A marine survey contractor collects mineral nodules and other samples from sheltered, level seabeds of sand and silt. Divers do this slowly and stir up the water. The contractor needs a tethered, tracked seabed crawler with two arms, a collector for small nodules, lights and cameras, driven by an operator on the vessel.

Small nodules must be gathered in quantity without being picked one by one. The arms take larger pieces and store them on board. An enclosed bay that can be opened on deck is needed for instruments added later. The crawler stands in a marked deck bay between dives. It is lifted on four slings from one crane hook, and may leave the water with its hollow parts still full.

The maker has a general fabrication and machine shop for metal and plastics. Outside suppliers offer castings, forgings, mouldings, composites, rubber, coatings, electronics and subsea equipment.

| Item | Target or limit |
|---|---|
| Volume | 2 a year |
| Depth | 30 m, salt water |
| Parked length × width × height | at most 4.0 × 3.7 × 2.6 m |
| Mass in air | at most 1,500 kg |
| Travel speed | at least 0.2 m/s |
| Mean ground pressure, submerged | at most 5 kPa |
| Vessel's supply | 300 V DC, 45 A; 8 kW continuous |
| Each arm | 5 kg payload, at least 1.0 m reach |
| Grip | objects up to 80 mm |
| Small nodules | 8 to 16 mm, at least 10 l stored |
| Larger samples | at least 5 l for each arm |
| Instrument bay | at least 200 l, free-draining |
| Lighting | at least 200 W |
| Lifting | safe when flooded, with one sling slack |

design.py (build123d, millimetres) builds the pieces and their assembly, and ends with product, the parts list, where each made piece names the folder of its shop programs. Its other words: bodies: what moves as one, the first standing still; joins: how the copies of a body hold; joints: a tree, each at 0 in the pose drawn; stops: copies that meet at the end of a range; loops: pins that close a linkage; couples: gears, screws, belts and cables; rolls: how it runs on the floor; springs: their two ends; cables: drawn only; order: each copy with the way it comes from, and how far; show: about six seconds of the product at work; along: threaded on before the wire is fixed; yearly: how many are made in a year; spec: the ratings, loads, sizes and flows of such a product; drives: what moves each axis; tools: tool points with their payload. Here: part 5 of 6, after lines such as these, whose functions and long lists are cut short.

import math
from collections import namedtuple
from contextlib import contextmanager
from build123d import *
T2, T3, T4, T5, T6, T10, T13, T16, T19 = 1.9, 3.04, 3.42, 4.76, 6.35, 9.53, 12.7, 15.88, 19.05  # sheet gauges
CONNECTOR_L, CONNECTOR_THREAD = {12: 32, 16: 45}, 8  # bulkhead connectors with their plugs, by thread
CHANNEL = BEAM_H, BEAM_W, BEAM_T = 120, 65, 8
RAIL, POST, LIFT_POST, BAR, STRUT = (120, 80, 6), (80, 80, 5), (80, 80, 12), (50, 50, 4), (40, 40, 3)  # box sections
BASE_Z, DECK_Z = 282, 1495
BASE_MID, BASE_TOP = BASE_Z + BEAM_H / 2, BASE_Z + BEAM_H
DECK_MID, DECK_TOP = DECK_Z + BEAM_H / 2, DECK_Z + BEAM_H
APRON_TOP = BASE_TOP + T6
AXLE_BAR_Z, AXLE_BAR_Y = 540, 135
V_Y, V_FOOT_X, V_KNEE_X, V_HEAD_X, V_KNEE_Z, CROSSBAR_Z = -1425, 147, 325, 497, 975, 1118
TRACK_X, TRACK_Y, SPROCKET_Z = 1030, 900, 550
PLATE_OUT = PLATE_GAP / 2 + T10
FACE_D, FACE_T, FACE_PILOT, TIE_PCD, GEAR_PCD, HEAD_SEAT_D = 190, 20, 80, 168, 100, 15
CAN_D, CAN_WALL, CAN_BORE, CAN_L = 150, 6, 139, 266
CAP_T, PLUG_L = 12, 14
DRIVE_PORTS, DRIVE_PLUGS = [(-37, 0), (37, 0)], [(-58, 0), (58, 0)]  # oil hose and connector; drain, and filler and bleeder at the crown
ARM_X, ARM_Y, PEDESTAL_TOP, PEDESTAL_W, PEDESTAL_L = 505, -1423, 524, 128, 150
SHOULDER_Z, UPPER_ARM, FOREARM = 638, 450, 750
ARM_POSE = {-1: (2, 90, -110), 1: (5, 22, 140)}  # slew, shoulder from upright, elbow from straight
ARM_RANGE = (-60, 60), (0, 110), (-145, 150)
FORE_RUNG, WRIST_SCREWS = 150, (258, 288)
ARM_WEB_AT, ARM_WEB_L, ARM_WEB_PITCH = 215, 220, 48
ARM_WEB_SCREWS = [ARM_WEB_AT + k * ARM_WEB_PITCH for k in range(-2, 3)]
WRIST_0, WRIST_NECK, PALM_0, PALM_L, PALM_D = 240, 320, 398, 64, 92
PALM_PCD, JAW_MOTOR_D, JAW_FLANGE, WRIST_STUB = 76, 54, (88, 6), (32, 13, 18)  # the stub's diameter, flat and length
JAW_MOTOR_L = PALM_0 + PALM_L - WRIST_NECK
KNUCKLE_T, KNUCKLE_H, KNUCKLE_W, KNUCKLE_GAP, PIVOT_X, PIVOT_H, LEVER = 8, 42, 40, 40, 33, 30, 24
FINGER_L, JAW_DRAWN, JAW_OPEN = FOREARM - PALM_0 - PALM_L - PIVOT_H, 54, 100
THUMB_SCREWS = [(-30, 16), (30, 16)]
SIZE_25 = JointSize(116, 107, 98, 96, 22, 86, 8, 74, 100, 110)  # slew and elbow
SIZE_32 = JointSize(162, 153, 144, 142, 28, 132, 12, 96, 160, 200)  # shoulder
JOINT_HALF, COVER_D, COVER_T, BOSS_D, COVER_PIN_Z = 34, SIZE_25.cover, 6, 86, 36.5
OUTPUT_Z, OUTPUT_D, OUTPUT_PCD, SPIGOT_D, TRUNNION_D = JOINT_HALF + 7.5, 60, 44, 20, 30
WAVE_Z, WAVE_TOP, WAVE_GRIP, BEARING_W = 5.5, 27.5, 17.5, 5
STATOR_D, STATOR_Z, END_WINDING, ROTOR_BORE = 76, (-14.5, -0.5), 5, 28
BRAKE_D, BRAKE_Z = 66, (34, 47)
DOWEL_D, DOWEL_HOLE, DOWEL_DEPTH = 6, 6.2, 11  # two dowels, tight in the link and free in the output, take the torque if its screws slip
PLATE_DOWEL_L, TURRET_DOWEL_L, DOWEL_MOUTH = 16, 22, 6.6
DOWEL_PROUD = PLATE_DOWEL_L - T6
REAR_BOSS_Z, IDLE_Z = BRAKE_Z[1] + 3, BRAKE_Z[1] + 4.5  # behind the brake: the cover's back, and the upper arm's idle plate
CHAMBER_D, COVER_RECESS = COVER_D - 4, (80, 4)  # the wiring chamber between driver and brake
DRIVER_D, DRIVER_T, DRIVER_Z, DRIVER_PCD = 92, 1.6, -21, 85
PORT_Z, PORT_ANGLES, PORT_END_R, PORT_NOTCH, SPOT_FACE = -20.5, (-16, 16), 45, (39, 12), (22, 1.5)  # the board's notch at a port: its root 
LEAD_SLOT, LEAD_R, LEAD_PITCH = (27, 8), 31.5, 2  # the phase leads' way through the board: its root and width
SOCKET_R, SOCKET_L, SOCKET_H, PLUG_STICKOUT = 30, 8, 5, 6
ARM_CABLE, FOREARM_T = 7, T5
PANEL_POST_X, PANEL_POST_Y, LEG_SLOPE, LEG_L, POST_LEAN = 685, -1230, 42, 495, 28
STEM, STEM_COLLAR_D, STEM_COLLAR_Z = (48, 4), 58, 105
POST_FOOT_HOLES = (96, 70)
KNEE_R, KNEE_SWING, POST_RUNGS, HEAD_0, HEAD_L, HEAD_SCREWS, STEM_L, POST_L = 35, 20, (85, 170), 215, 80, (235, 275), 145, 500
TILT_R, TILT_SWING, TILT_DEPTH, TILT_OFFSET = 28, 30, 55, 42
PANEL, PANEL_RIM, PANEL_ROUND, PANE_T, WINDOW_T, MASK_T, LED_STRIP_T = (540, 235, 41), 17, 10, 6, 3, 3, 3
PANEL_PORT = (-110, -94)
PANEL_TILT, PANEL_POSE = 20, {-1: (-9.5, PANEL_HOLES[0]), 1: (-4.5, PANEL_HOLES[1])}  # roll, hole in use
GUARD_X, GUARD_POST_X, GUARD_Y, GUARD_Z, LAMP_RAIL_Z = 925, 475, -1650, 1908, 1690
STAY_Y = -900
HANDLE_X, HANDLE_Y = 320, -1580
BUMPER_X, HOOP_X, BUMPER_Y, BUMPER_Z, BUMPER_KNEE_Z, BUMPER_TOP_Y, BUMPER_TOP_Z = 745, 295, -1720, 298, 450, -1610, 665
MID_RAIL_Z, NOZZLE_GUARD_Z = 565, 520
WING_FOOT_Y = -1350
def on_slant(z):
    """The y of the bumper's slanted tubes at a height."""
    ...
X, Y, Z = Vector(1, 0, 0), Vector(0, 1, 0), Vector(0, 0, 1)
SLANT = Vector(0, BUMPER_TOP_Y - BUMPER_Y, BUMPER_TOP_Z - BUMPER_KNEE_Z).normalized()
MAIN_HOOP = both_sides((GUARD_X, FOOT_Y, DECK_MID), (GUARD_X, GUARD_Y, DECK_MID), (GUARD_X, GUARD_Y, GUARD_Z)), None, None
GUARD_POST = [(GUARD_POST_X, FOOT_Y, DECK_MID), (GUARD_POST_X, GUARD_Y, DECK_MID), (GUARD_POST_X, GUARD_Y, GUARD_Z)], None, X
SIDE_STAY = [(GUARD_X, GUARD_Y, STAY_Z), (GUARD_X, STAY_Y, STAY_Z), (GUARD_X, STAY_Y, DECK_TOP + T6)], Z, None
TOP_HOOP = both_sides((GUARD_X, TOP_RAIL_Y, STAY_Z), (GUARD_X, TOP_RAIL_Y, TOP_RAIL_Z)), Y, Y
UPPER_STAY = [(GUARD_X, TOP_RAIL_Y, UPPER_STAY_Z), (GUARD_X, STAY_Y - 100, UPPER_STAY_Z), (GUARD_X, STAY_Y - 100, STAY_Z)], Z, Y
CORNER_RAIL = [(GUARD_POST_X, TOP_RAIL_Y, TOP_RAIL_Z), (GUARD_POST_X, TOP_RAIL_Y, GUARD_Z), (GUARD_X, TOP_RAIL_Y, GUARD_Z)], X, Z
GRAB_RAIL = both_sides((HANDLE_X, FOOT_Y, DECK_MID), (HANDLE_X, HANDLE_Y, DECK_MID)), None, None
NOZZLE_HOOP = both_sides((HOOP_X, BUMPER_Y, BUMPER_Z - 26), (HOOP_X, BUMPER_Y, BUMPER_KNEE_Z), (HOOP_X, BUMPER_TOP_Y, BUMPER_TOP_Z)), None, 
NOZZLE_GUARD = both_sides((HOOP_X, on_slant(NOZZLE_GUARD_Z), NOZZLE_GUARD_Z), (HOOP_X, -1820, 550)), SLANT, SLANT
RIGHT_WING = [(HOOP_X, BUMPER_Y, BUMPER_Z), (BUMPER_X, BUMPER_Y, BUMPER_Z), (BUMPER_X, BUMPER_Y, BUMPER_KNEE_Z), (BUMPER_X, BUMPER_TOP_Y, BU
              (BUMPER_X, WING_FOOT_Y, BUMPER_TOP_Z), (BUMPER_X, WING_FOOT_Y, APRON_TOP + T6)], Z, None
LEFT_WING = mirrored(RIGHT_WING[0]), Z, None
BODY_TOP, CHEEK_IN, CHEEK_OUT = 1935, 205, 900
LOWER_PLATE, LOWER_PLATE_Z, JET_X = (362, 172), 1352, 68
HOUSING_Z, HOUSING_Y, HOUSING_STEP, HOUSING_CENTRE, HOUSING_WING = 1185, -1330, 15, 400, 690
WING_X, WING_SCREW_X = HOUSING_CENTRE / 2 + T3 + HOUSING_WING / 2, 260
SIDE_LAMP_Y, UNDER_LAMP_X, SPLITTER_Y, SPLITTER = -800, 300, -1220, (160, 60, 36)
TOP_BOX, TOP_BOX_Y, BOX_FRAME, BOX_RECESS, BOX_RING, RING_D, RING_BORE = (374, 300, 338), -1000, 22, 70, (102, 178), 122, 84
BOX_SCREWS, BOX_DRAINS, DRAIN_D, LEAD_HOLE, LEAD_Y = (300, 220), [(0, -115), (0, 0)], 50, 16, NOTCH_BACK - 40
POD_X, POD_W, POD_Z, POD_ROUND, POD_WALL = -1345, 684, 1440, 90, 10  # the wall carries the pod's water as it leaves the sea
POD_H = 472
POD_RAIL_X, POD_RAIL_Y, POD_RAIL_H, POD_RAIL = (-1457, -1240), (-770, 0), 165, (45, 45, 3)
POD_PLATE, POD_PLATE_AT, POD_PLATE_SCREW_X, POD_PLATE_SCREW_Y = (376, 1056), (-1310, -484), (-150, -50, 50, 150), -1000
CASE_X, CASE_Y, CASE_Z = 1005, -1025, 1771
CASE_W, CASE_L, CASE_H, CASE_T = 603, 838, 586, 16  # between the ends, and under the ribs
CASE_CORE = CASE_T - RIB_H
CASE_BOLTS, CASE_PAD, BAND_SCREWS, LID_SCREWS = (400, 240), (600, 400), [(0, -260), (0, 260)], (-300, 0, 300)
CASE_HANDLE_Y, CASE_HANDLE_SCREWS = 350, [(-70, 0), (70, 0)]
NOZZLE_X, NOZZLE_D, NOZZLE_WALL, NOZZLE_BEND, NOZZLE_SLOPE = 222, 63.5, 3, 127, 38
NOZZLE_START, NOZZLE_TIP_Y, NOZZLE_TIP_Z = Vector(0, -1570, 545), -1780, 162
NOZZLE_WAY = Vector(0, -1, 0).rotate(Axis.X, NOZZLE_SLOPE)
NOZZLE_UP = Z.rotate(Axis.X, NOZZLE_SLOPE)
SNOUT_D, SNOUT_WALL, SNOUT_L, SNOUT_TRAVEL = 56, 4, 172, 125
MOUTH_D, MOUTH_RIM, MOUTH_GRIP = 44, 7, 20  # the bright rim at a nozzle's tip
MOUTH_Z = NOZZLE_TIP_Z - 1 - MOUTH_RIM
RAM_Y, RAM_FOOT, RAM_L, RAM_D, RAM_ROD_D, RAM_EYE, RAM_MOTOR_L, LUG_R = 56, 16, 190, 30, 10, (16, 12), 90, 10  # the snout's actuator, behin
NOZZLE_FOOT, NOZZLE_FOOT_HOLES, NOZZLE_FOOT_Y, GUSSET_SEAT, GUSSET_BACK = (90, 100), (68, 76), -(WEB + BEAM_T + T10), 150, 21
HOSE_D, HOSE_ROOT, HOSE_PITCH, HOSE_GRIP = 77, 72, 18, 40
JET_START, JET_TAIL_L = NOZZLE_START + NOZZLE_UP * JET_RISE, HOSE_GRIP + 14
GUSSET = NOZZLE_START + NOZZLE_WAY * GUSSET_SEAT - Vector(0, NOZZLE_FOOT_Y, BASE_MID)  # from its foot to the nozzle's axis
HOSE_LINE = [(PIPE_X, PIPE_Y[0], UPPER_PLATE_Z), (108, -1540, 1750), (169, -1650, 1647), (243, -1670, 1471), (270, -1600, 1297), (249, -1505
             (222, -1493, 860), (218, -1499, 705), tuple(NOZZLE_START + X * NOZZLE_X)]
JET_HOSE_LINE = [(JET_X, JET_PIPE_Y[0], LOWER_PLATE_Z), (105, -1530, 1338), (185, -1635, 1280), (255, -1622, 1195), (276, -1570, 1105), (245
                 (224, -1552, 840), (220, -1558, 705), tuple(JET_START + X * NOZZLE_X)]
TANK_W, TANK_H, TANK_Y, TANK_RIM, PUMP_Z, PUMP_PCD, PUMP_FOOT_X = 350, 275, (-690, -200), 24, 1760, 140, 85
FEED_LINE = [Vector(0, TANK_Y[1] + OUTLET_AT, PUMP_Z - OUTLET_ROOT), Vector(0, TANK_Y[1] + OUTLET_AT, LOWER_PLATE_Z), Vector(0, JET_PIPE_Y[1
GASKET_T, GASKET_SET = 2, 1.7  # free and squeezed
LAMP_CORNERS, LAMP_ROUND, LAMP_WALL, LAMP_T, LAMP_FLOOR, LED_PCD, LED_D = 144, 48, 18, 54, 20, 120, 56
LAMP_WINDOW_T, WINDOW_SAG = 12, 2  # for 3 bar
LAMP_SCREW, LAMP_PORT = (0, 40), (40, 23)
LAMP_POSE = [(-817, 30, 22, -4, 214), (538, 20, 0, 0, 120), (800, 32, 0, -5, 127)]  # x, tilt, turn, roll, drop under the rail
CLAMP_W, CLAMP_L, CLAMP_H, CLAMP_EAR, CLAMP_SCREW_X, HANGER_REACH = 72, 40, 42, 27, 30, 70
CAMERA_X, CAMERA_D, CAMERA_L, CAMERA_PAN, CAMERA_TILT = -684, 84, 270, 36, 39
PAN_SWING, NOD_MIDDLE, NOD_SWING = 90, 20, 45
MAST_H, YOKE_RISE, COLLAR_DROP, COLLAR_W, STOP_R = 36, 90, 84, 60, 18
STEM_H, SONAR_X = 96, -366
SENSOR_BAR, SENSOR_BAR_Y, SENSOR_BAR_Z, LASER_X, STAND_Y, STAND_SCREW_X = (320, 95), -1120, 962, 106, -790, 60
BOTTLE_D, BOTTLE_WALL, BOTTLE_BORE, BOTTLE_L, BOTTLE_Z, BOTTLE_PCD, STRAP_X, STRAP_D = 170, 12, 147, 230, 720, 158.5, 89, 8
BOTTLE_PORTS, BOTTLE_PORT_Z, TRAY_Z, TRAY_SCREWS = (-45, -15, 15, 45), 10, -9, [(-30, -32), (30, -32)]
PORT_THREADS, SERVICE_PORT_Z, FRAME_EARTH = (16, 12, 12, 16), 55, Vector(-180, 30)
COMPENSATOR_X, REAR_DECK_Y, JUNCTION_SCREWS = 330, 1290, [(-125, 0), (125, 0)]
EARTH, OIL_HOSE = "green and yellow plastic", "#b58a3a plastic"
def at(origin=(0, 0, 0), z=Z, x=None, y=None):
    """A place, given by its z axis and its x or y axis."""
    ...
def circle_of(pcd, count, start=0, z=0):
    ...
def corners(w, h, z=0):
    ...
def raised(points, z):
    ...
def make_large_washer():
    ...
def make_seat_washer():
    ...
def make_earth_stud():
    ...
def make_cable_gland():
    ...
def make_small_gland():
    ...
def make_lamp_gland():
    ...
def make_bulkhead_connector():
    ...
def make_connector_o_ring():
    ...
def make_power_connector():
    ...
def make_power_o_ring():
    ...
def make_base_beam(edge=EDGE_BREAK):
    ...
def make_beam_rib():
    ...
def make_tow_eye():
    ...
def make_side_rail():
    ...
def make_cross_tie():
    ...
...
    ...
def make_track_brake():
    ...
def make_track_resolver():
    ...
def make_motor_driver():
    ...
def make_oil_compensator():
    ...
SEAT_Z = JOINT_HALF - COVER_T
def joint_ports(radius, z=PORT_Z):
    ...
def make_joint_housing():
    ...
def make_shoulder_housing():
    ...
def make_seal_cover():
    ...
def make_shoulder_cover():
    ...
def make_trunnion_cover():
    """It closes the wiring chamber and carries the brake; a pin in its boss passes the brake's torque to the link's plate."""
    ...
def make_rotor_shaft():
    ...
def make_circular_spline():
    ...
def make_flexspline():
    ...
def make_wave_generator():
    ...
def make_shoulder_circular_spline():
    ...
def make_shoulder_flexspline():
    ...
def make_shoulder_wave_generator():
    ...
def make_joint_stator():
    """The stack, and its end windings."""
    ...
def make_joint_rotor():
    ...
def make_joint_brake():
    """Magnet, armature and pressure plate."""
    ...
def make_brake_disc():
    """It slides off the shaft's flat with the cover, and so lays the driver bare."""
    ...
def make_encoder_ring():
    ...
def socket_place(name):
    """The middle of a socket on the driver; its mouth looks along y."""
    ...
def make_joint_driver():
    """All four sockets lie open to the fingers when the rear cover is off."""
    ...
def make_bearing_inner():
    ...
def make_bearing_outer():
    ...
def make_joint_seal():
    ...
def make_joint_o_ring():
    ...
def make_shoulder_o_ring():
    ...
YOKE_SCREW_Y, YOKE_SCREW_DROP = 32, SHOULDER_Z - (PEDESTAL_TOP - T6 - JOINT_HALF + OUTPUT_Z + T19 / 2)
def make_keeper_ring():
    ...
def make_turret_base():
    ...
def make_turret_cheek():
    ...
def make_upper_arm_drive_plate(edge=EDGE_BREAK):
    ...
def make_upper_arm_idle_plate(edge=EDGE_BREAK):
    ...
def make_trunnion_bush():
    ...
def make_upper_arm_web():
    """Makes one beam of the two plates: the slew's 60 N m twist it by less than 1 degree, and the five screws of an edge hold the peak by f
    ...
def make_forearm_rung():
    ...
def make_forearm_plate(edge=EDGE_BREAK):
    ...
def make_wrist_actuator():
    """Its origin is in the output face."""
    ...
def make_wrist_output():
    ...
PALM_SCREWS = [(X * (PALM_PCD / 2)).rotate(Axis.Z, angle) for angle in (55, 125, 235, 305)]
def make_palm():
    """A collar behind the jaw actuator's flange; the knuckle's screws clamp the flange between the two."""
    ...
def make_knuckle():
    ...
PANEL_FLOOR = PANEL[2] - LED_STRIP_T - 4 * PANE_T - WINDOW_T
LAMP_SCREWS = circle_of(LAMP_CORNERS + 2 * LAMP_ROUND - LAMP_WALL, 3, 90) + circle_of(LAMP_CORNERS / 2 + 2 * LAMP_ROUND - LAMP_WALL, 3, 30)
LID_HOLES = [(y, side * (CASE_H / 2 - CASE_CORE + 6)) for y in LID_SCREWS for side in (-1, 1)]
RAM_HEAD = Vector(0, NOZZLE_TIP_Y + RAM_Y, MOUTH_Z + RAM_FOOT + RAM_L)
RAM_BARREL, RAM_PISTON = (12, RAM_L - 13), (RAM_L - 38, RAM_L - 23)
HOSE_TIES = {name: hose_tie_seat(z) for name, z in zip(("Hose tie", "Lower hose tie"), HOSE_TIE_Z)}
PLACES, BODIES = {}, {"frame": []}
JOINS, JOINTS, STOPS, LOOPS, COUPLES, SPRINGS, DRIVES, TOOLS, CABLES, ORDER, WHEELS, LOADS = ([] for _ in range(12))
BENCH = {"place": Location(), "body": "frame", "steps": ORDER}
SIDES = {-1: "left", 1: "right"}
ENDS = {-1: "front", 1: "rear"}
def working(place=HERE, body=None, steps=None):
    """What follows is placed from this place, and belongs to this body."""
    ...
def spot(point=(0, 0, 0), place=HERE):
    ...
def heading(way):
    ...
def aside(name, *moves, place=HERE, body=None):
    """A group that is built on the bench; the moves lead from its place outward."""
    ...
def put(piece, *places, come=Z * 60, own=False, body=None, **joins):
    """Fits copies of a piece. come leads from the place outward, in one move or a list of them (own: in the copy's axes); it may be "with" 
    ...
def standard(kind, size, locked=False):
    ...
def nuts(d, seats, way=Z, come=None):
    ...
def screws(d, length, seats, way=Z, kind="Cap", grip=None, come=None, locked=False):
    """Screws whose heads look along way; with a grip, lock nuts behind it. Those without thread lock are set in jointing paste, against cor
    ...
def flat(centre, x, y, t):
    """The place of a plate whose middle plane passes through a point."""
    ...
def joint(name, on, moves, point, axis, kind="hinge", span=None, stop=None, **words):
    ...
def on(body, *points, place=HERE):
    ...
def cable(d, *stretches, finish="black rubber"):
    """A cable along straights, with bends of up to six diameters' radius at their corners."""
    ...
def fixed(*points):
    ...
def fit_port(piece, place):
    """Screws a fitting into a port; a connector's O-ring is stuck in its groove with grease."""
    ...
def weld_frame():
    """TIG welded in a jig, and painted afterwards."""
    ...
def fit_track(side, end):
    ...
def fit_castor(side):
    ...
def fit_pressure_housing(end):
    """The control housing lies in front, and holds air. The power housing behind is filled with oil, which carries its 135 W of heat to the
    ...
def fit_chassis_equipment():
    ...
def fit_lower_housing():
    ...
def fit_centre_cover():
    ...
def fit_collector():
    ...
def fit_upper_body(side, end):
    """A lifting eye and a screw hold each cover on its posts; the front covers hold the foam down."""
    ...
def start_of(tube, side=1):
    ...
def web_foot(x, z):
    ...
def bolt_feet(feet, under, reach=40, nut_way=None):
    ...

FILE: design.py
def fit_guards():
    outer, inner, grab = ({side: web_foot(side * x, DECK_MID) for side in SIDES} for x in (GUARD_X, GUARD_POST_X, HANDLE_X))
    inner[-1], grab[1] = inner[-1] * Rot(0, 0, 180), grab[1] * Rot(0, 0, 180)
    deck = {side: Pos(side * (GUARD_X + 4), STAY_Y, DECK_TOP) for side in SIDES}
    with aside("upper guard", -800 * Y):
        hoop, stays = put("Main hoop", start_of(MAIN_HOOP)), {}
        for side in SIDES:
            rail = put("Lamp rail", at((side * GUARD_POST_X, GUARD_Y, LAMP_RAIL_Z), side * X, y=Z), come=X * -60 * side, weld=hoop)
            post = put("Guard post", start_of(GUARD_POST, side), come=X * -60 * side, weld=[hoop, rail])
            stays[side] = put("Side stay", start_of(SIDE_STAY, side), come=Y * 60, weld=hoop)
            for foot, tube in ((outer, hoop), (inner, post), (deck, stays[side])):
                put("Wide foot" if foot is inner else "Guard foot", foot[side], come=-60 * Z, own=True, weld=tube)
        with aside("top rail", Z * 100):
            top = put("Top hoop", start_of(TOP_HOOP), weld=list(stays.values()))
            for side in SIDES:
                put("Corner rail", start_of(CORNER_RAIL, side) * at(x=side * X), come=Vector(-60 * side, 0, -60), weld=top)
                put("Upper stay", start_of(UPPER_STAY, side), come=Y * 60, weld=[top, stays[side]])
    bolt_feet(outer.values(), BEAM_T)
    for side in SIDES:
        bolt_feet([deck[side]], BEAM_T, nut_way=[-24 * Z, X * 48 * side])
    with aside("grab rail", -100 * Y):
        put("Wide foot", *grab.values(), come=Y * 60, weld=put("Grab rail", start_of(GRAB_RAIL)))
    bolt_feet([*inner.values(), *grab.values()], 2 * BEAM_T, 90, -100 * Z)


def fit_bumper():
    stubs = {side: web_foot(side * HOOP_X, BASE_MID) for side in SIDES}
    wings = {side: Pos(side * BUMPER_X, WING_FOOT_Y, APRON_TOP) for side in SIDES}
    with aside("bumper", -400 * Y):
        hoop = put("Nozzle hoop", start_of(NOZZLE_HOOP))
        put("Nozzle guard", start_of(NOZZLE_GUARD), come=-60 * Y, weld=hoop)
        for side, shape in ((-1, LEFT_WING), (1, RIGHT_WING)):
            rail = put("Bumper rail", at((side * HOOP_X, on_slant(MID_RAIL_Z), MID_RAIL_Z), side * X, y=SLANT), own=True, weld=hoop)
            wing = put(f"{SIDES[side]} bumper".capitalize(), start_of(shape), come=X * 60 * side, weld=[hoop, rail])
            stub = put("Bumper stub", at((side * HOOP_X, BUMPER_Y, BASE_MID), Y, y=Z), own=True, weld=hoop)
            for foot, tube in ((stubs, stub), (wings, wing)):
                put("Guard foot", foot[side], come=-60 * Z, own=True, weld=tube)
    bolt_feet(stubs.values(), BEAM_T, 150)
    bolt_feet(wings.values(), T6)


def fit_nozzle(side):
    """The actuator draws the snout in for launching. On the bed the controller holds the mouth at its height, by the sonar's reading, however far the lugs sink."""
    snout, foot = f"{SIDES[side]} snout", at((0, NOZZLE_FOOT_Y + T10, BASE_MID), -Y)
    eye, bolt = RAM_HEAD - Z * RAM_L, X * (T6 / 2 + RAM_EYE[1])
    with working(Pos(side * NOZZLE_X, 0)):
        with aside(f"{SIDES[side]} nozzle", -150 * Y):
            nozzle = put("Nozzle", Pos(NOZZLE_START))
            jet = put("Jet tube", Pos(JET_START), come=NOZZLE_WAY * 100, weld=nozzle)
            put("Jet tail", at(JET_START, NOZZLE_WAY), come=NOZZLE_WAY * -60, weld=jet)
            gusset = put("Nozzle gusset", at((0, NOZZLE_FOOT_Y, BASE_MID), GUSSET.normalized(), y=-X), come=NOZZLE_UP * -60, weld=nozzle)
            put("Nozzle foot", foot, come=Y * 60, weld=gusset)
            put("Nozzle lug", flat(RAM_HEAD, Y, Z, T6), come=NOZZLE_UP * -30, weld=nozzle)
            with aside(snout, -180 * Z, place=Pos(0, NOZZLE_TIP_Y, MOUTH_Z), body=snout):
                mouth = put("Snout mouth")
                put("Mouth lug", flat((0, 0, 0), Y, Z, T6), come=Y * 40, weld=mouth)
                put("Snout", Pos(0, 0, MOUTH_RIM), glue=mouth)
        with working(foot):
            screws(10, 35, corners(*NOZZLE_FOOT_HOLES, T10), grip=T10 + BEAM_T, come=[Z * 90, -250 * Y])
        ram = Pos(eye + X * (T6 + RAM_EYE[1]) / 2)
        case, rod = put("Snout actuator", ram, come=X * 100), put("Snout rod", ram, come="with", body=snout)
        for pin, body in ((RAM_HEAD, "frame"), (eye, snout)):
            with working(body=body):
                screws(6, 30, [pin + bolt], X, grip=T6 + RAM_EYE[1])
        joint(snout, "frame", snout, eye + Z * RAM_BARREL[0], -Z, "slide", [0, SNOUT_TRAVEL], stop=[rod, case])
        DRIVES.append({"joint": snout, "by": [case, rod], "rated": 100, "peak": 150, "speed": 20, "brake": True})  # it has no brake: its screw locks itself


def fit_feed_hose(side, pump):
    """Its front clip is closed while the lower bulkhead is still drawn forward; clip and hose pass the hole behind it."""
    first, last = (p + X * side * JET_X for p in (FEED_LINE[0], FEED_LINE[-1]))
    tube = put("Feed hose", Pos(first), come="threaded", press=[pump, f"Jet spigot-{(side + 3) // 2}"])
    put("Small hose clip", at(first - Z * HOSE_GRIP / 2, Z, side * X), at(last + Y * HOSE_GRIP / 2, Y, Z), come="opened", clamp=tube)


def fit_hoses(side):
    k = (side + 3) // 2
    for name, line, clip, spigots in (("suction", HOSE_LINE, "Large", ("Suction pipe", "Nozzle")), ("jet", JET_HOSE_LINE, "Small", ("Jet spigot", "Jet tail"))):
        first, last = (Vector(side * x, y, z) for x, y, z in (line[0], line[-1]))
        tube = put(f"{SIDES[side]} {name} hose".capitalize(), Pos(first), come="threaded", press=[f"{spigot}-{k}" for spigot in spigots])  # bent by hand, pushed on, and held by its clips
        put(f"{clip} hose clip", at(first + Y * HOSE_GRIP / 2, Y, -Z), at(last + NOZZLE_WAY * HOSE_GRIP / 2, NOZZLE_WAY, -side * X), come="opened", clamp=tube)
    for name, seat in HOSE_TIES.items():
        centre, way, across = (Vector(side * v.X, v.Y, v.Z) for v in seat)
        put(name, at(centre, way, across), come="tied", tie=tube)


def fit_pods():
    put("Round pod", Pos(POD_X, 0, POD_Z))
    put("Pod sleeve", *[Pos(p) for p in raised(POD_RODS, POD_Z)], come=Z * 500)
    put("Pod plate", Pos(*POD_PLATE_AT, POD_Z + POD_H))
    screws(6, 12, raised(POD_PLATE_SCREWS, POD_Z + POD_H + T3))
    top = POD_Z + POD_H + T3 + T13
    for k, x in enumerate(POD_RAIL_X):
        with aside(f"pod rail {k + 1}", Z * 520):
            rail = put("Pod rail", at((x, POD_RAIL_Y[0], top + POD_RAIL_H), Y, Z))
            for end, y in zip(ENDS, POD_RAIL_Y):
                leg = put("Pod rail leg", at((x, y, top), Z, end * Y), come=-60 * Z, weld=rail)
                put("Pod rail foot", Pos(x, y, top - T13), come=-60 * Z, weld=leg)
            put(standard("Threaded rod", "M12x515"), *[Pos(x, y, top) for y in POD_RAIL_Y], come=-40 * Z)
    nuts(12, raised(POD_RODS, POD_Z - T6), -Z)
    with working(Pos(CASE_X + CASE_T + CASE_W / 2, CASE_Y, CASE_Z)):
        faces = [at(way * (size / 2 - CASE_CORE), way, X) for way, size in ((Z, CASE_H), (-Z, CASE_H), (-Y, CASE_L), (Y, CASE_L))]
        with aside("ribbed pod", X * 100):  # hot-air welded
            wall = put("Case wall", at(X * (-CASE_W / 2 - CASE_T), X))
            long = put("Long ribbed panel", *faces[:2], come=X * 60, weld=wall)
            put("Short ribbed panel", *faces[2:], own=True, weld=[wall, *long])
            for face in faces:
                with working(face * Pos(0, 0, CASE_CORE)):
                    put("Case band")
                    screws(5, 16, raised(BAND_SCREWS, T5), kind="Countersunk")
            with working(Pos(0, -CASE_HANDLE_Y, CASE_H / 2)):
                put("Case strap", at(y=X))
                screws(5, 12, raised(CASE_HANDLE_SCREWS, T2), kind="Button")
        with working(at((-CASE_W / 2, 0, -20), X)):
            put("Large washer", *[Pos(p) for p in corners(*CASE_BOLTS)])
            screws(10, 45, corners(*CASE_BOLTS, 2.5), grip=2.5 + CASE_T + T10)
        with working(at(X * CASE_W / 2, X)):
            put("Case cover")
            screws(5, 30, raised(LID_HOLES, CASE_T))


def fit_bearing(z, come, rotor, **joins):
    put("Bearing outer", Pos(0, 0, z), come=come, **joins)
    put("Bearing inner", Pos(0, 0, z), come="with", body=rotor)


MODULE_PIECES = {SIZE_25: ("Joint housing", "Circular spline", "Flexspline", "Wave generator", "Seal cover", "Joint O-ring"),
                 SIZE_32: ("Shoulder housing", "Shoulder circular spline", "Shoulder flexspline", "Shoulder wave generator", "Shoulder cover", "Shoulder O-ring")}


def wire_joint_module(size):
    """A connector's tails pass the port with bare contacts, which then click into their plug. The phase leads come through the board's slot.
    The brake's lead has most of a turn of slack, so that it is plugged in with the cover 100 mm off; it lies in the cover's recess, clear of the shaft."""
    body, level, deep = BENCH["body"], DRIVER_Z - DRIVER_T - SOCKET_H / 2, 1.2 - SEAT_Z - COVER_RECESS[1]

    def polar(r, angle, z):
        return (X * r).rotate(Axis.Z, angle) + Z * z

    def plug(name, lane=0):
        return on(body, *[(lane, SOCKET_L / 2 + PLUG_STICKOUT + run, 0) for run in (12, 0)], place=socket_place(name))

    for name, angle in zip(("in", "out"), PORT_ANGLES):
        bore_end = [polar(CHAMBER_D / 2 + 1.5, angle, PORT_Z - 3)] * (size is SIZE_32)
        cable(3, on(body, polar(size.d / 2 - SPOT_FACE[1] - CONNECTOR_THREAD, angle, PORT_Z - 3), *bore_end, polar(PORT_NOTCH[0] + 2, 1.2 * angle, level)), plug(name))
    for lane in (-LEAD_PITCH, 0, LEAD_PITCH):
        cable(1.6, on(body, *[polar(LEAD_R + lane, 180, z) for z in (STATOR_Z[0] - END_WINDING, deep)]), plug("motor", lane))
    loop = [polar(COVER_RECESS[0] / 2 - 2, angle, deep) for angle in range(-45, 181, 45)]
    cable(1.6, on(body, polar(LEAD_R, -120, -BRAKE_Z[0]), polar(LEAD_R, -90, deep), *loop), plug("brake"))


def build_joint_module(name, output, turn, rated, size=SIZE_25, notch=X):
    """A joint module on the bench. Its flexspline belongs to the body named as output, and is turned to suit that link's screws.
    At 65 % through the gear, the motor gives 81 N m in size 25 and 130 N m in size 32."""
    housing, spline, cup, generator, front_cover, front_ring = MODULE_PIECES[size]
    rotor, rear = f"{name} rotor", at(z=-Z, x=notch)
    housing = put(housing)
    stator = put("Joint stator", come=Z * 70, glue=housing)
    with aside(f"{name} gear", Z * 90):
        spline = put(spline)
        cup = put(cup, Rot(0, 0, turn), come="with", body=output)
        generator = put(generator, come="with", body=rotor)
        fit_bearing(WAVE_Z, -20 * Z, rotor, glue=spline)
        with aside(rotor, -40 * Z, body=rotor):  # pressed together first, then slid through the bearing without force
            shaft = put("Rotor shaft", glue=generator)
            magnets = put("Joint rotor", press=shaft)
            put("Encoder ring", come=-40 * Z, glue=shaft)
    screws(4, 25, circle_of(size.gear_pcd, size.gear_screws, 0, WAVE_TOP - size.gear_l + WAVE_GRIP), locked=True)
    put("Joint driver", come=-40 * Z)
    screws(3, 8, circle_of(DRIVER_PCD, 2, 90, DRIVER_Z - DRIVER_T), -Z)
    for seat, angle in zip(joint_ports(size.d / 2 - SPOT_FACE[1]), PORT_ANGLES):
        fit_port("Bulkhead connector", at(seat, X.rotate(Axis.Z, angle)))
    wire_joint_module(size)
    with aside(f"{name} rear cover", -40 * Z):
        with working(rear):
            cover = put("Trunnion cover")
            put(standard("Dowel pin", "4x10"), at((BOSS_D / 2 - 6, 0, COVER_PIN_Z), X), come=X * 20, press=cover)
            fit_bearing(BRAKE_Z[1], -30 * Z, rotor)
            put("Joint O-ring", Pos(0, 0, SEAT_Z + 2.5), come=-20 * Z)
            put("Joint brake", come=-30 * Z, glue=cover)
        put("Brake disc", at(z=-Z), come="with", body=rotor)
    with aside(f"{name} seal cover", Z * 40):
        put("Joint seal", come=-30 * Z, press=put(front_cover))
        put(front_ring, Pos(0, 0, SEAT_Z + 2.5), come=-20 * Z)
    joint(rotor, BENCH["body"], rotor, (0, 0, 0), Z)
    COUPLES.append({"follows": rotor, "drive": name, "ratio": -size.ratio, "between": [generator, cup], "unit": True})
    DRIVES.append({"joint": name, "by": [stator, magnets], "rated": rated, "peak": size.peak, "speed": 20, "brake": True})
    plug = size.d / 2 - SPOT_FACE[1] + CONNECTOR_L[12]
    return [on(BENCH["body"], *lead) for lead in zip(joint_ports(plug), joint_ports(plug + 45))]


def fit_joint_plate(piece, side, x, size=SIZE_25, t=T6):
    with working(at(Z * side * JOINT_HALF, side * Z, x)):
        put(piece, come=Z * 30)
        screws(4, 16, circle_of(size.pcd, 4, 45, t), kind="Countersunk", locked=True)


def press_dowels(plate, length, *outputs):
    """The link's plate lies flat on the press's anvil, so no force goes through a reducer's bearing."""
    seats = [p + X * x for x in outputs for p in circle_of(OUTPUT_PCD, 2, 0, -DOWEL_PROUD)]
    put(standard("Dowel pin", f"{DOWEL_D}x{length}"), *[Pos(p) for p in seats], come=-30 * Z, press=plate)


def fit_hand(arm):
    """The rod draws back to close the fingers: 0 to 100 mm, 300 N and 20 mm/s at their tips."""
    hand, jaw = f"{arm} hand", f"{arm} jaw"
    with working(Pos(0, 0, PALM_L)):
        with aside(hand, Z * 40):
            case = put("Jaw actuator")
            rod = put("Jaw rod", come="with", body=jaw)
            palm = put("Palm", Pos(0, 0, -PALM_L), come=-160 * Z)
            knuckle = put("Knuckle")
            screws(5, 25, raised(PALM_SCREWS, KNUCKLE_T), locked=True)
        for side in SIDES:
            screws(5, 20, [(0, side * JAW_MOTOR_D / 2, WRIST_STUB[2] / 2 - JAW_MOTOR_L)], side * Y, "Button", locked=True)
        TOOLS.append({"on": palm, "at": spot(Z * (PIVOT_H + FINGER_L)), "payload_kg": 5})
        for side in SIDES:
            finger, pivot, pin = f"{arm} hand {SIDES[side]} finger", Vector(side * PIVOT_X, 0, PIVOT_H), Vector(side * (PIVOT_X - LEVER), 0, PIVOT_H)
            put("Finger", flat(pivot, side * X, Z, T13), body=finger)
            put(standard("Dowel pin", "8x40"), at(pivot - Y * 20, Y), come=-50 * Y, press=knuckle)
            put(standard("Dowel pin", "6x22"), at(pin - Y * 11, Y), come=-50 * Y, body=jaw, press=rod)
            joint(finger, hand, finger, pivot, side * Y)
            LOOPS.append({"between": [finger, jaw], "at": spot(pin), "axis": heading(Y), "type": "slot", "along": heading(X)})
        put("Back tine", flat(Y * (KNUCKLE_W + T5) / 2, X, Z, T5), come=Z * 60)
        screws(5, 12, [(x, KNUCKLE_W / 2 + T5, z) for x, z in THUMB_SCREWS], Y, "Button", locked=True)
        lever = LEVER / FINGER_L / 2
        joint(jaw, hand, jaw, (0, 0, -10), Z, "slide", [round(-JAW_DRAWN * lever + 0.02, 2), round((JAW_OPEN - JAW_DRAWN) * lever, 2)])
        DRIVES.append({"joint": jaw, "by": [case, rod], "rated": 6500, "peak": 7000, "speed": 20 * lever, "brake": True})  # it has no brake: its screw locks itself

def fit_arm(side):
    arm = SIDES[side]
    turret, upper, fore, hand = (f"{arm} {link}" for link in ("turret", "upper arm", "forearm", "hand"))
    slew, shoulder, elbow = ARM_POSE[side]
    spans = [[low - drawn, high - drawn] for (low, high), drawn in zip(ARM_RANGE, ARM_POSE[side])]
    middle = PEDESTAL_TOP - T6 - JOINT_HALF
    outside = -IDLE_Z - 24
    with working(Pos(side * ARM_X, ARM_Y)):
        with aside(f"{arm} slew module", -15 * Z, X * 155 * side, Z * 320, place=at(Z * middle, x=-side * X)):
            slew_ports = build_joint_module(f"{arm} slew", turret, slew, 60)[::-side]
            fit_joint_plate("Keeper ring", -1, X)
        screws(4, 16, circle_of(SIZE_25.pcd, 4, 45, PEDESTAL_TOP), kind="Countersunk", locked=True)
        joint(f"{arm} slew", "frame", turret, Z * PEDESTAL_TOP, Z, span=spans[0])
    with working(Pos(side * ARM_X, ARM_Y, SHOULDER_Z) * Rot(0, 0, slew), turret):
        with aside(f"{arm} turret base", Z * 60, place=Pos(0, 0, -YOKE_SCREW_DROP - T19 / 2)):
            press_dowels(put("Turret base"), TURRET_DOWEL_L, 0)
        screws(6, 30, circle_of(OUTPUT_PCD, 6, 30, T19 / 2 - YOKE_SCREW_DROP), locked=True)
        with aside(f"{arm} shoulder module", Z * 200, place=at(z=X, x=Y)):
            shoulder_ports = build_joint_module(f"{arm} shoulder", upper, 90 + shoulder, 120, SIZE_32, -Y)
            for k in SIDES:
                fit_joint_plate("Turret cheek", k, -Y, SIZE_32)
        for k in SIDES:
            screws(8, 20, [(k * (JOINT_HALF + T6), y, -YOKE_SCREW_DROP) for y in (-YOKE_SCREW_Y, YOKE_SCREW_Y)], k * X, locked=True)
        joint(f"{arm} shoulder", turret, upper, (0, 0, 0), X, span=spans[1])
        cable(ARM_CABLE, slew_ports[1], [("frame", slew_ports[1][1][1] + Z * 110)], on(turret, (PORT_Z - side * 75, 165, -50)), shoulder_ports[0][::-1])
        rise = on(turret, (outside - 10, 150, 44))
        with working(Rot(shoulder, 0, 0), upper):
            with aside(f"{arm} drive plate", X * 30, place=at(X * OUTPUT_Z, X, Z)):
                press_dowels(put("Upper arm drive plate"), PLATE_DOWEL_L, 0, UPPER_ARM)
            with working(at(X * (OUTPUT_Z + T6), X, Z)):
                screws(6, 16, circle_of(OUTPUT_PCD, 6, 30), kind="Button", come=[Z * 30, (X * 130).rotate(Axis.Z, -shoulder)], locked=True)
            with aside(f"{arm} forearm", -100 * X, place=Pos(0, 0, UPPER_ARM) * Rot(elbow, 0, 0), body=fore):
                with working(at(z=X, x=Z)):
                    elbow_ports = build_joint_module(f"{arm} elbow", upper, -elbow, 70)
                    for k in SIDES:
                        fit_joint_plate("Forearm plate", k, X, t=FOREARM_T)
                put("Forearm rung", at((-JOINT_HALF, 0, FORE_RUNG), X), come=Y * 60)
                wrist = [put("Wrist actuator", Pos(0, 0, WRIST_NECK), come=Z * 100), put("Wrist output", Pos(0, 0, WRIST_NECK), come="with", body=hand)]
                for k in SIDES:
                    screws(6, 16, [(k * (JOINT_HALF + FOREARM_T), 0, s) for s in (FORE_RUNG, *WRIST_SCREWS)], k * X, "Button", locked=True)
                joint(f"{arm} elbow", upper, fore, (0, 0, 0), X, span=spans[2])
                joint(f"{arm} wrist", fore, hand, Z * WRIST_NECK, Z, span=[-180, 180])
                DRIVES.append({"joint": f"{arm} wrist", "by": wrist, "rated": 15, "peak": 25, "speed": 45, "brake": True})
                with working(Pos(0, 0, PALM_0), hand):
                    fit_hand(arm)
                into = on(fore, (outside, 37, 130))
                cable(4, elbow_ports[1], on(fore, (-12, -22, 165), (-12, -18, WRIST_0)))
                cable(4, on(fore, (20, 18, WRIST_0), (20, 18, WRIST_0 - 40), Z * (WRIST_0 - 40)), on(hand, Z * (WRIST_NECK + WRIST_STUB[2] + 1)))
            with working(at((OUTPUT_Z + T6, 0, UPPER_ARM), X, Z)):
                screws(6, 16, circle_of(OUTPUT_PCD, 6, 30), kind="Button", locked=True)
            with aside(f"{arm} idle plate", -100 * X, *[Y * 150] * (side < 0)):
                plate = put("Upper arm idle plate", at(X * -IDLE_Z, -X, Z))
                put("Trunnion bush", *[at((-IDLE_Z, 0, s), X) for s in (0, UPPER_ARM)], own=True, press=plate)
                put("Upper arm web", flat(((OUTPUT_Z - IDLE_Z) / 2, 0, ARM_WEB_AT), X, Z, T19), come=X * 60)
                screws(8, 25, [(-IDLE_Z - T6, 0, s) for s in ARM_WEB_SCREWS], -X, locked=True)
            screws(8, 25, [(OUTPUT_Z + T6, 0, s) for s in ARM_WEB_SCREWS], X, come=[X * 35, Y * 150], locked=True)
            cable(ARM_CABLE, shoulder_ports[1], rise, on(upper, (outside - 25, 0, 0), (outside, 0, 90), (outside, 0, UPPER_ARM - 90), (outside - 25, 0, UPPER_ARM)), into, elbow_ports[0][::-1])
    return slew_ports[0][::-1]


def fit_panel_post(side):
    post, panel = f"{SIDES[side]} panel post", f"{SIDES[side]} panel"
    roll, hole = PANEL_POSE[side]
    lean, cheek = 90 - LEG_SLOPE, BAR[0] / 2
    with working(Pos(side * PANEL_POST_X, PANEL_POST_Y, APRON_TOP + T10)):
        with aside(f"{post} leg", Z * 320):
            foot = put("Post foot", Pos(0, 0, -T10))
            with working(Rot(lean, 0, 0)):
                put("Post knee", Pos(0, 0, LEG_L), weld=put("Post leg", at(x=-Y), weld=foot))
                knee, clamp = spot(Z * LEG_L), spot(Z * (LEG_L - KNEE_R))
        screws(8, 30, corners(*POST_FOOT_HOLES), grip=T10 + T6)
    with aside(post, Vector(0, -60, 60), place=Pos(knee) * Rot(POST_LEAN, 0, 0), body=post):
        stem = put("Post stem", Pos(0, 0, HEAD_0 + HEAD_L), weld=put("Post head", Pos(0, 0, HEAD_0)))
        put("Post collar", Pos(0, 0, HEAD_0 + HEAD_L + STEM_COLLAR_Z), weld=stem)
        lug = put("Post lug", flat(Z * POST_L, Z, -Y, T13), weld=stem)
        for k in SIDES:
            plate = put("Post plate", flat(X * k * (cheek + T6 / 2), Z, -Y, T6), come=X * 30 * k)
            if k < 0:
                put("Post rung", *[at((-cheek, 0, s), X) for s in POST_RUNGS], own=True)
            screws(6, 16, [(k * (cheek + T6), 0, s) for s in (*POST_RUNGS, *HEAD_SCREWS)], k * X, "Button")
        pivot = spot(Z * POST_L)
        along = on(post, (-48 * side, 40, 60), (-40 * side, 40, HEAD_0 + HEAD_L))
    for k in SIDES:
        _, knee_screw = screws(8, 25, [p + X * k * (cheek + T6) for p in (knee, clamp)], k * X, locked=True)
    joint(f"{post} knee", "frame", post, knee, X, span=[-KNEE_SWING, KNEE_SWING], stop=[plate, knee_screw], holds_by=[knee_screw, plate])
    inward = -side * X
    with aside(panel, inward * 60, place=at(pivot, (-Y).rotate(Axis.X, PANEL_TILT), y=inward), body=panel):
        with working(at((0, TILT_OFFSET, TILT_DEPTH), x=-side * Y) * Rot(0, 0, roll) * Pos(-Vector(hole))):
            tray = put("Panel tray")
            for piece in ("Panel mask", "LED strip"):
                last = put(piece, Pos(0, 0, PANEL_FLOOR), glue=tray)
            for k, piece in enumerate(("Fourth light frame", "Third light frame", "Second light frame", "First light frame", "Panel window")):
                last = put(piece, Pos(0, 0, PANEL_FLOOR + LED_STRIP_T + k * PANE_T), glue=last)
            put("Small gland", at(PANEL_PORT, -Z), come=-20 * Z)
            lead = on(panel, *[Vector(PANEL_PORT) + Z * z for z in (-130, PANEL_FLOOR)])
        bracket = put("Tilt bracket", come=-30 * Z)
        screws(10, 16, [(0, TILT_OFFSET, TILT_DEPTH - T6)], -Z, locked=True)
    with working(body=post):
        _, tilt_screw = screws(8, 20, [pivot + Y * r + inward * (T13 / 2 + T6) for r in (0, TILT_R)], inward, locked=True)
    joint(f"{panel} tilt", post, panel, pivot, X, span=[-TILT_SWING - PANEL_TILT, TILT_SWING - PANEL_TILT], stop=[bracket, tilt_screw], holds_by=[lug, bracket])
    return fixed((side * 600, -1290, APRON_TOP + 10), knee + Vector(-50 * side, 60, 0)) + along + lead


def clamp_to(tube):
    """Two halves that screws draw shut round a guard tube along x; the mounting face looks down."""
    put("Clamp base", at(z=X, y=Z), come=-40 * Z, clamp=tube)
    put("Clamp cap", at(z=X, y=Z), come=Z * 40, clamp=tube)
    screws(5, 40, [(0, side * CLAMP_SCREW_X, CLAMP_EAR) for side in SIDES])


def fit_triple_lamp(number, x, tilt, turn, roll, drop):
    seat, port, spots = Vector(0, -HANGER_REACH, LAMP_SCREW[1] - drop), Vector(LAMP_PORT), circle_of(LED_PCD, 3, 90, LAMP_FLOOR)
    with working(Pos(x, GUARD_Y, LAMP_RAIL_Z) * Rot(tilt, 0, 0)):
        clamp_to(f"Lamp rail-{1 + (x > 0)}")
        with aside(f"triple lamp {number}", -80 * Y, place=Rot(0, 0, turn)):
            with working(at(seat, -Y) * Rot(0, 0, roll) * Pos(-Vector(LAMP_SCREW))):
                put("LED spot", *[Pos(p) for p in spots], glue=put("Lamp body"))  # thermal adhesive
                for piece, z in (("Lamp gasket", 0), ("Lamp window", GASKET_SET), ("Lamp face", GASKET_SET + LAMP_WINDOW_T)):
                    face = put(piece, Pos(0, 0, LAMP_T + z))
                put("Lamp bezel", *[Pos(p) for p in circle_of(LED_PCD, 3, 90, LAMP_T + z + T3)], glue=face)
                screws(4, 25, raised(LAMP_SCREWS, LAMP_T + GASKET_SET + LAMP_WINDOW_T + T3), kind="Button")
                put("Lamp gland", at(port, -Z), come=-30 * Z)
                lead = fixed(port - Z * 45, port + Z * (LAMP_FLOOR + 14), (17, 42, LAMP_FLOOR + 18))
                for a, b in zip(raised(spots, 4), raised(spots[1:], 4)):
                    cable(3, fixed(a + (b - a).normalized() * 20, b + (a - b).normalized() * 20))
            put("Lamp hanger", come=Y * 40)
            screws(8, 16, [seat + Y * T6], Y, locked=True)
        screws(8, 16, [Z * (-CLAMP_H - T6)], -Z, come=-220 * Z, locked=True)
    return lead


def fit_zoom_camera():
    with working(Pos(CAMERA_X, GUARD_Y, GUARD_Z)):
        with working(Rot(180, 0, 0)):
            clamp_to("Main hoop-1")
        put(standard("Threaded rod", "M8x25"), Pos(0, 0, CLAMP_H + 12.5))
        mast = put("Camera mast", at(Z * CLAMP_H, y=X))
    with working(Pos(CAMERA_X, GUARD_Y, GUARD_Z + CLAMP_H + MAST_H)):
        pan_pin = put(standard("Dowel pin", "6x16"), Pos(STOP_R, 0, -11), press=mast)
        with working(Rot(0, 0, CAMERA_PAN)):
            yoke = put("Camera yoke", at(y=-X), body="camera yoke")
            screws(8, 20, [Z * T6], locked=True)
            joint("camera pan", "frame", "camera yoke", (0, 0, 0), Z, span=[k * PAN_SWING - CAMERA_PAN for k in SIDES], stop=[yoke, pan_pin], holds_by=[mast, yoke])
            with working(Pos(0, 0, YOKE_RISE) * Rot(CAMERA_TILT, 0, 0), "camera"):
                with aside("zoom camera", X * 60):
                    collar = put("Camera collar", flat(Z * COLLAR_DROP, -X, Z, T19))
                    tilt_pin = put(standard("Dowel pin", "6x16"), at((10 - COLLAR_W / 2, 0, STOP_R), -X), own=True, press=collar)
                    with working(at((0, 30, COLLAR_DROP), -Y)):
                        put("Zoom camera", come=Z * 220, clamp=collar)
                        put("Zoom camera window", come="with")
                        lead = on("camera", Z * (-CAMERA_L / 2 - 55), Z * (-CAMERA_L / 2 - 22))
                    screws(6, 30, [(COLLAR_W / 2, 0, COLLAR_DROP - 58)], X)
                screws(8, 16, [X * (-COLLAR_W / 2 - T6)], -X, locked=True)
                joint("camera tilt", "camera yoke", "camera", X * -COLLAR_W / 2, X, span=[NOD_MIDDLE + k * NOD_SWING - CAMERA_TILT for k in SIDES], stop=[tilt_pin, yoke], holds_by=[yoke, collar])
    return lead


def fit_hanging_sensor(piece, tube, point):
    """Shims under the stem aim the sensor, and are not drawn"""
    with working(Pos(*point)):
        clamp_to(tube)
        put(standard("Threaded rod", "M8x25"), Pos(0, 0, 12.5 - CLAMP_H), come=-30 * Z)
        put("Sensor stem", Pos(0, 0, -CLAMP_H - STEM_H), come=-30 * Z)
        put(piece, Pos(0, 0, -CLAMP_H - STEM_H), come=-20 * Z)


def lay_harness(arms, panels, lamps, camera):
    """Cables are tied to the rungs and wherever they pass the frame."""
    low, high, port_z = APRON_TOP + 18, HOUSING_Z - 18, BOTTLE_Z + BOTTLE_PORT_Z
    front, back, gap = SPLITTER_Y - SPLITTER[1] / 2, SPLITTER_Y + SPLITTER[1] / 2, -1375
    cap_x = TRACK_X - PLATE_OUT - FACE_T - CAN_L + PLUG_L

    def port(end, side, k, lane, z):
        """From a plug on a pressure housing out to a lane, and up or down it."""
        y = end * TRACK_Y + BOTTLE_PORTS[k]
        return fixed((side * (BOTTLE_L / 2 + CAP_T + CONNECTOR_L[PORT_THREADS[k]]), y, port_z), (side * lane, y, port_z), (side * lane, y, z))

    for side in SIDES:
        cable(9, port(1, side, 0, 201, low + 1), port(-1, side, 3, 201, low + 1)[::-1])
        cable(ARM_CABLE, port(-1, side, 0, 225, 460), arms[side])
        for end, k, lane, oil in ((-1, 1, 500, 512), (1, 2, 470, 488)):
            y, z = end * TRACK_Y, SPROCKET_Z + DRIVE_PORTS[1][0]
            way = port(1, side, k, lane, low) + fixed((side * lane, y, low)) if end < 0 else port(1, side, k, lane, z)[:2]
            cable(7, way, fixed((side * lane, y, z), (side * (cap_x - PLUG_L - CAP_T - CONNECTOR_L[12]), y, z)))
            y0, z = REAR_DECK_Y - 12 * end, SPROCKET_Z + DRIVE_PORTS[0][0]
            cable(7, fixed((side * (COMPENSATOR_X + 74), y0, low), (side * oil, y0, low), (side * oil, y, low), (side * oil, y, z), (side * cap_x, y, z)), finish=OIL_HOSE)
        x, motor = side * NOZZLE_X, RAM_HEAD + (side * NOZZLE_X + (T6 + RAM_EYE[1]) / 2, 1.5 * RAM_D, -70)
        cable(4, fixed((side * 15, front, low + 8), (side * 15, -1360, low + 8), (x, -1360, low + 8), (x, -1530, low + 8), (x - side * 34, -1570, low + 8), (x - side * 34, -1600, 300),
                       motor + Y * 45, motor))
        cable(4, fixed((side * 65, front, low - 8), (side * 65, -1290, low - 8)), panels[side])
        y = AXLE_BAR_Y - TRACK_Y
        cable(5, fixed((side * 30, back, low), (side * 30, y, low), (side * 200, y, 503), (side * (UNDER_LAMP_X - 30), y, 503)))
        cable(5, fixed((side * 40, back, high), (side * 40, SIDE_LAMP_Y, high), (side * (WING_X + WING_SCREW_X - 30), SIDE_LAMP_Y, high)))
        cable(4, fixed((side * 55, back, low), (side * LASER_X, -1085, low), (side * LASER_X, -1085, SENSOR_BAR_Z), (side * LASER_X, SENSOR_BAR_Y, SENSOR_BAR_Z)))
    upper, lower = BOTTLE_Z + SERVICE_PORT_Z, BOTTLE_Z - SERVICE_PORT_Z
    pump_feed = fixed((BOTTLE_L / 2 + CAP_T + CONNECTOR_L[12], TRACK_Y, upper), (230, TRACK_Y, upper), (230, TRACK_Y, low))
    for d, way, lane, y in ((13, port(1, 1, 3, 216, low), 216, -45), (7, pump_feed, 230, -20), (7, port(-1, 1, 2, 240, low), 240, 35)):
        cable(d, way, fixed((lane, REAR_DECK_Y + y, low), (110, REAR_DECK_Y + y, low)))
    cable(7, fixed((-COMPENSATOR_X, REAR_DECK_Y - 75, low), (-COMPENSATOR_X, TRACK_Y, low), (-COMPENSATOR_X, TRACK_Y, lower), (PLUG_L - BOTTLE_L / 2, TRACK_Y, lower)), finish=OIL_HOSE)
    cable(7, port(1, -1, 3, 212, DECK_Z - 17), fixed((-212, 480, DECK_Z - 17), (0, 480, PUMP_Z), (0, TANK_Y[1] + 560, PUMP_Z)))
    for side, z in ((-1, low), (1, high)):
        cable(7, port(-1, side, 1, 212, z), fixed((side * 212, SPLITTER_Y, z), (side * SPLITTER[0] / 2, SPLITTER_Y, z)))
    cable(4, fixed((72, back, low), (130, -1075, low), (130, -1075, SENSOR_BAR_Z), (0, -1075, SENSOR_BAR_Z), (0, SENSOR_BAR_Y, SENSOR_BAR_Z)))
    z = BUMPER_TOP_Z - CLAMP_H - STEM_H - 41
    cable(5, fixed((0, front, low), (0, -1440, low), (0, -1510, z), (0, BUMPER_TOP_Y + 48, z)))
    z = MID_RAIL_Z - CLAMP_H - STEM_H - 78
    cable(5, fixed((-30, front, low), (-30, -1330, low), (SONAR_X, -1330, low), (SONAR_X, -1550, low), (SONAR_X, -1550, z), (SONAR_X, on_slant(MID_RAIL_Z) + 48, z)))
    cable(5, fixed((0, front, high), (0, -1440, high), (0, V_Y - 34, CROSSBAR_Z + 30)))
    for lead, x, y in zip(lamps, (-60, 30, 60), (gap + 12, gap, gap + 12)):
        rise = lead[0][1].X
        cable(5, fixed((x, front, high), (x, y, high), (rise, y, high), (rise, y, DECK_Z - 40), (rise, -1520, DECK_Z - 40)), lead)
    coil = [Vector(CAMERA_X, -1588 - 0.7 * k, 1925) + (-70 * X).rotate(Axis.Y, 45 * k) for k in range(17)]  # two turns of slack for the camera's pan
    cable(4, fixed((-30, front, high), (-30, gap, high), (-560, gap, high), (-560, gap, DECK_Z - 25), (-560, -1605, DECK_Z - 25), (-510, -1605, 1750), (-590, -1605, 1825),
                   (-730, -1605, 1800), (-790, -1605, 1860), *coil, (-770, -1605, 2090)), camera)
    y, z = LEAD_Y, BODY_TOP + T6 + BOX_RING[1]
    cable(4, fixed((0, back, high - 8), (0, y, high - 20), (0, y, z), (BOX_RING[0], y, z), (BOX_RING[0], TOP_BOX_Y + TOP_BOX[1] / 2 - T3 + T19, z)))


def assemble():
    weld_frame()
    for end in ENDS:
        fit_pressure_housing(end)
        for side in SIDES:
            fit_track(side, end)
    fit_chassis_equipment()
    fit_lower_housing()
    fit_guards()
    fit_centre_cover()
    fit_collector()
    for side in SIDES:
        fit_castor(side)
        fit_nozzle(side)
        for end in ENDS:
            fit_upper_body(side, end)
    fit_pods()
    fit_bumper()
    fit_hanging_sensor("Sonar", "Bumper rail-1", (SONAR_X, on_slant(MID_RAIL_Z), MID_RAIL_Z))
    fit_hanging_sensor("Nozzle camera", "Nozzle hoop-1", (0, BUMPER_TOP_Y, BUMPER_TOP_Z))
    lamps = [fit_triple_lamp(k + 1, *pose) for k, pose in enumerate(LAMP_POSE)]
    arms = {side: fit_arm(side) for side in SIDES}
    panels = {side: fit_panel_post(side) for side in SIDES}
    for side in SIDES:
        fit_hoses(side)
    lay_harness(arms, panels, lamps, fit_zoom_camera())


def links_from_frame(entry):
    return 0 if entry["on"] == "frame" else 1 + links_from_frame(next(j for j in JOINTS if j["moves"] == entry["on"]))


def copies(piece, shape):
    return [place * shape for place in PLACES[piece]]


assemble()

if __name__ == "__main__":
    assembly = Compound(children=[
        *copies("Large washer", make_large_washer()),  # Large washer
        *copies("Seat washer", make_seat_washer()),  # Seat washer
        *copies("Earth stud", make_earth_stud()),  # Earth stud
        *copies("Cable gland", make_cable_gland()),  # Cable gland
        *copies("Small gland", make_small_gland()),  # Small gland
        *copies("Lamp gland", make_lamp_gland()),  # Lamp gland
        *copies("Bulkhead connector", make_bulkhead_connector()),  # Bulkhead connector
        *copies("Connector O-ring", make_connector_o_ring()),  # Connector O-ring
        *copies("Power connector", make_power_connector()),  # Power connector
        *copies("Power O-ring", make_power_o_ring()),  # Power O-ring
        *copies("Base beam", make_base_beam()),  # Base beam
        *copies("Beam rib", make_beam_rib()),  # Beam rib
        *copies("Tow eye", make_tow_eye()),  # Tow eye
        *copies("Side rail", make_side_rail()),  # Side rail
        *copies("Cross tie", make_cross_tie()),  # Cross tie
        *copies("Track outrigger", make_track_outrigger()),  # Track outrigger
        *copies("Track mount", make_track_mount()),  # Track mount
        *copies("Axle bar", make_axle_bar()),  # Axle bar
        *copies("Stanchion", make_stanchion()),  # Stanchion
        *copies("Motor shield", make_motor_shield()),  # Motor shield
        *copies("Shelf", make_shelf()),  # Shelf
        *copies("Bin trough", make_bin_trough()),  # Bin trough
        *copies("Bin side", make_bin_side()),  # Bin side
        *copies("Apron", make_apron()),  # Apron
        *copies("Rear deck", make_rear_deck()),  # Rear deck
        *copies("Pedestal", make_pedestal()),  # Pedestal
        *copies("Pedestal foot", make_pedestal_foot()),  # Pedestal foot
        *copies("Castor leg", make_castor_leg()),  # Castor leg
        *copies("Castor pad", make_castor_pad()),  # Castor pad
        *copies("Deck post", make_deck_post()),  # Deck post
        *copies("Deck beam", make_deck_beam()),  # Deck beam
        *copies("Deck rail", make_deck_rail()),  # Deck rail
        *copies("Nose cross beam", make_nose_cross_beam()),  # Nose cross beam
        *copies("Main cross beam", make_main_cross_beam()),  # Main cross beam
        *copies("Middle cross beam", make_middle_cross_beam()),  # Middle cross beam
        *copies("Lifting post", make_lifting_post()),  # Lifting post
        *copies("Lifting cap", make_lifting_cap()),  # Lifting cap
        *copies("Cover post", make_cover_post()),  # Cover post
        *copies("Apron bracket", make_apron_bracket()),  # Apron bracket
        *copies("Cable rung", make_cable_rung()),  # Cable rung
        *copies("Lower strut", make_lower_strut()),  # Lower strut
        *copies("Upper strut", make_upper_strut()),  # Upper strut
        *copies("Strut flange", make_strut_flange()),  # Strut flange
        *copies("Strut tie", make_strut_tie()),  # Strut tie
        *copies("Crossbar", make_crossbar()),  # Crossbar
        *copies("Silt screen", make_silt_screen()),  # Silt screen
        *copies("Side screen", make_side_screen()),  # Side screen
        *copies("Pod hanger", make_pod_hanger()),  # Pod hanger
        *copies("Pod bearer", make_pod_bearer()),  # Pod bearer
        *copies("Pod brace", make_pod_brace()),  # Pod brace
        *copies("Pod tray", make_pod_tray()),  # Pod tray
        *copies("Case stub", make_case_stub()),  # Case stub
        *copies("Case rib", make_case_rib()),  # Case rib
        *copies("Case pad", make_case_pad()),  # Case pad
        *copies("Castor plate", make_castor_plate()),  # Castor plate
        *copies("Castor fork", make_castor_fork()),  # Castor fork
        *copies("Castor wheel", make_castor_wheel()),  # Castor wheel
        *copies("Anode", make_anode()),  # Anode
        *copies("Guard foot", make_guard_foot()),  # Guard foot
        *copies("Wide foot", make_wide_foot()),  # Wide foot
        *copies("Main hoop", make_main_hoop()),  # Main hoop
        *copies("Guard post", make_guard_post()),  # Guard post
        *copies("Lamp rail", make_lamp_rail()),  # Lamp rail
        *copies("Side stay", make_side_stay()),  # Side stay
        *copies("Top hoop", make_top_hoop()),  # Top hoop
        *copies("Upper stay", make_upper_stay()),  # Upper stay
        *copies("Corner rail", make_corner_rail()),  # Corner rail
        *copies("Grab rail", make_grab_rail()),  # Grab rail
        *copies("Nozzle hoop", make_nozzle_hoop()),  # Nozzle hoop
        *copies("Nozzle guard", make_nozzle_guard()),  # Nozzle guard
        *copies("Right bumper", make_right_bumper()),  # Right bumper
        *copies("Left bumper", make_left_bumper()),  # Left bumper
        *copies("Bumper rail", make_bumper_rail()),  # Bumper rail
        *copies("Bumper stub", make_bumper_stub()),  # Bumper stub
        *copies("Inner track plate", make_inner_track_plate()),  # Inner track plate
        *copies("Outer track plate", make_outer_track_plate()),  # Outer track plate
        *copies("Track spacer", make_track_spacer()),  # Track spacer
        *copies("Wheel axle", make_wheel_axle()),  # Wheel axle
        *copies("Idler axle", make_idler_axle()),  # Idler axle
        *copies("Stub axle", make_stub_axle()),  # Stub axle
        *copies("Wheel hub", make_wheel_hub()),  # Wheel hub
        *copies("Road wheel", make_road_wheel()),  # Road wheel
        *copies("Wheel bush", make_wheel_bush()),  # Wheel bush
        *copies("Sprocket bush", make_sprocket_bush()),  # Sprocket bush
        *copies("Sprocket hub", make_sprocket_hub()),  # Sprocket hub
        *copies("End washer", make_end_washer()),  # End washer
        *copies("Sprocket", make_sprocket()),  # Sprocket
        *copies("Idler block", make_idler_block()),  # Idler block
        *copies("Spring block", make_spring_block()),  # Spring block
        *copies("Recoil spring", make_recoil_spring()),  # Recoil spring

        *copies("Spring guide", make_spring_guide()),  # Spring guide
        *copies("Track belt", make_track_belt()),  # Track belt
        *copies("Drive face", make_drive_face()),  # Drive face
        *copies("Drive can", make_drive_can()),  # Drive can
        *copies("Drive cap", make_drive_cap()),  # Drive cap
        *copies("Can O-ring", make_can_o_ring()),  # Can O-ring
        *copies("Seal washer", make_seal_washer()),  # Seal washer
        *copies("Spring dowel", make_spring_dowel()),  # Spring dowel
        *copies("Shaft seal", make_shaft_seal()),  # Shaft seal
        *copies("Track reducer", make_track_reducer()),  # Track reducer
        *copies("Track reducer output", make_track_reducer_output()),  # Track reducer output
        *copies("Drive key", make_drive_key()),  # Drive key
        *copies("Track reducer input", make_track_reducer_input()),  # Track reducer input
        *copies("Track motor stator", make_track_motor_stator()),  # Track motor stator
        *copies("Track motor rotor", make_track_motor_rotor()),  # Track motor rotor
        *copies("Track brake", make_track_brake()),  # Track brake
        *copies("Track resolver", make_track_resolver()),  # Track resolver
        *copies("Motor driver", make_motor_driver()),  # Motor driver
        *copies("Oil compensator", make_oil_compensator()),  # Oil compensator
        *copies("Joint housing", make_joint_housing()),  # Joint housing
        *copies("Shoulder housing", make_shoulder_housing()),  # Shoulder housing
        *copies("Seal cover", make_seal_cover()),  # Seal cover
        *copies("Shoulder cover", make_shoulder_cover()),  # Shoulder cover
        *copies("Trunnion cover", make_trunnion_cover()),  # Trunnion cover
        *copies("Rotor shaft", make_rotor_shaft()),  # Rotor shaft
        *copies("Circular spline", make_circular_spline()),  # Circular spline
        *copies("Flexspline", make_flexspline()),  # Flexspline
        *copies("Wave generator", make_wave_generator()),  # Wave generator
        *copies("Shoulder circular spline", make_shoulder_circular_spline()),  # Shoulder circular spline
        *copies("Shoulder flexspline", make_shoulder_flexspline()),  # Shoulder flexspline
        *copies("Shoulder wave generator", make_shoulder_wave_generator()),  # Shoulder wave generator
        *copies("Joint stator", make_joint_stator()),  # Joint stator
        *copies("Joint rotor", make_joint_rotor()),  # Joint rotor
        *copies("Joint brake", make_joint_brake()),  # Joint brake
        *copies("Brake disc", make_brake_disc()),  # Brake disc
        *copies("Encoder ring", make_encoder_ring()),  # Encoder ring
        *copies("Joint driver", make_joint_driver()),  # Joint driver
        *copies("Bearing inner", make_bearing_inner()),  # Bearing inner
        *copies("Bearing outer", make_bearing_outer()),  # Bearing outer
        *copies("Joint seal", make_joint_seal()),  # Joint seal
        *copies("Joint O-ring", make_joint_o_ring()),  # Joint O-ring
        *copies("Shoulder O-ring", make_shoulder_o_ring()),  # Shoulder O-ring
        *copies("Keeper ring", make_keeper_ring()),  # Keeper ring
        *copies("Turret base", make_turret_base()),  # Turret base
        *copies("Turret cheek", make_turret_cheek()),  # Turret cheek
        *copies("Upper arm drive plate", make_upper_arm_drive_plate()),  # Upper arm drive plate
        *copies("Upper arm idle plate", make_upper_arm_idle_plate()),  # Upper arm idle plate
        *copies("Trunnion bush", make_trunnion_bush()),  # Trunnion bush
        *copies("Upper arm web", make_upper_arm_web()),  # Upper arm web
        *copies("Forearm rung", make_forearm_rung()),  # Forearm rung
        *copies("Forearm plate", make_forearm_plate()),  # Forearm plate
        *copies("Wrist actuator", make_wrist_actuator()),  # Wrist actuator
        *copies("Wrist output", make_wrist_output()),  # Wrist output
        *copies("Palm", make_palm()),  # Palm
        *copies("Knuckle", make_knuckle()),  # Knuckle
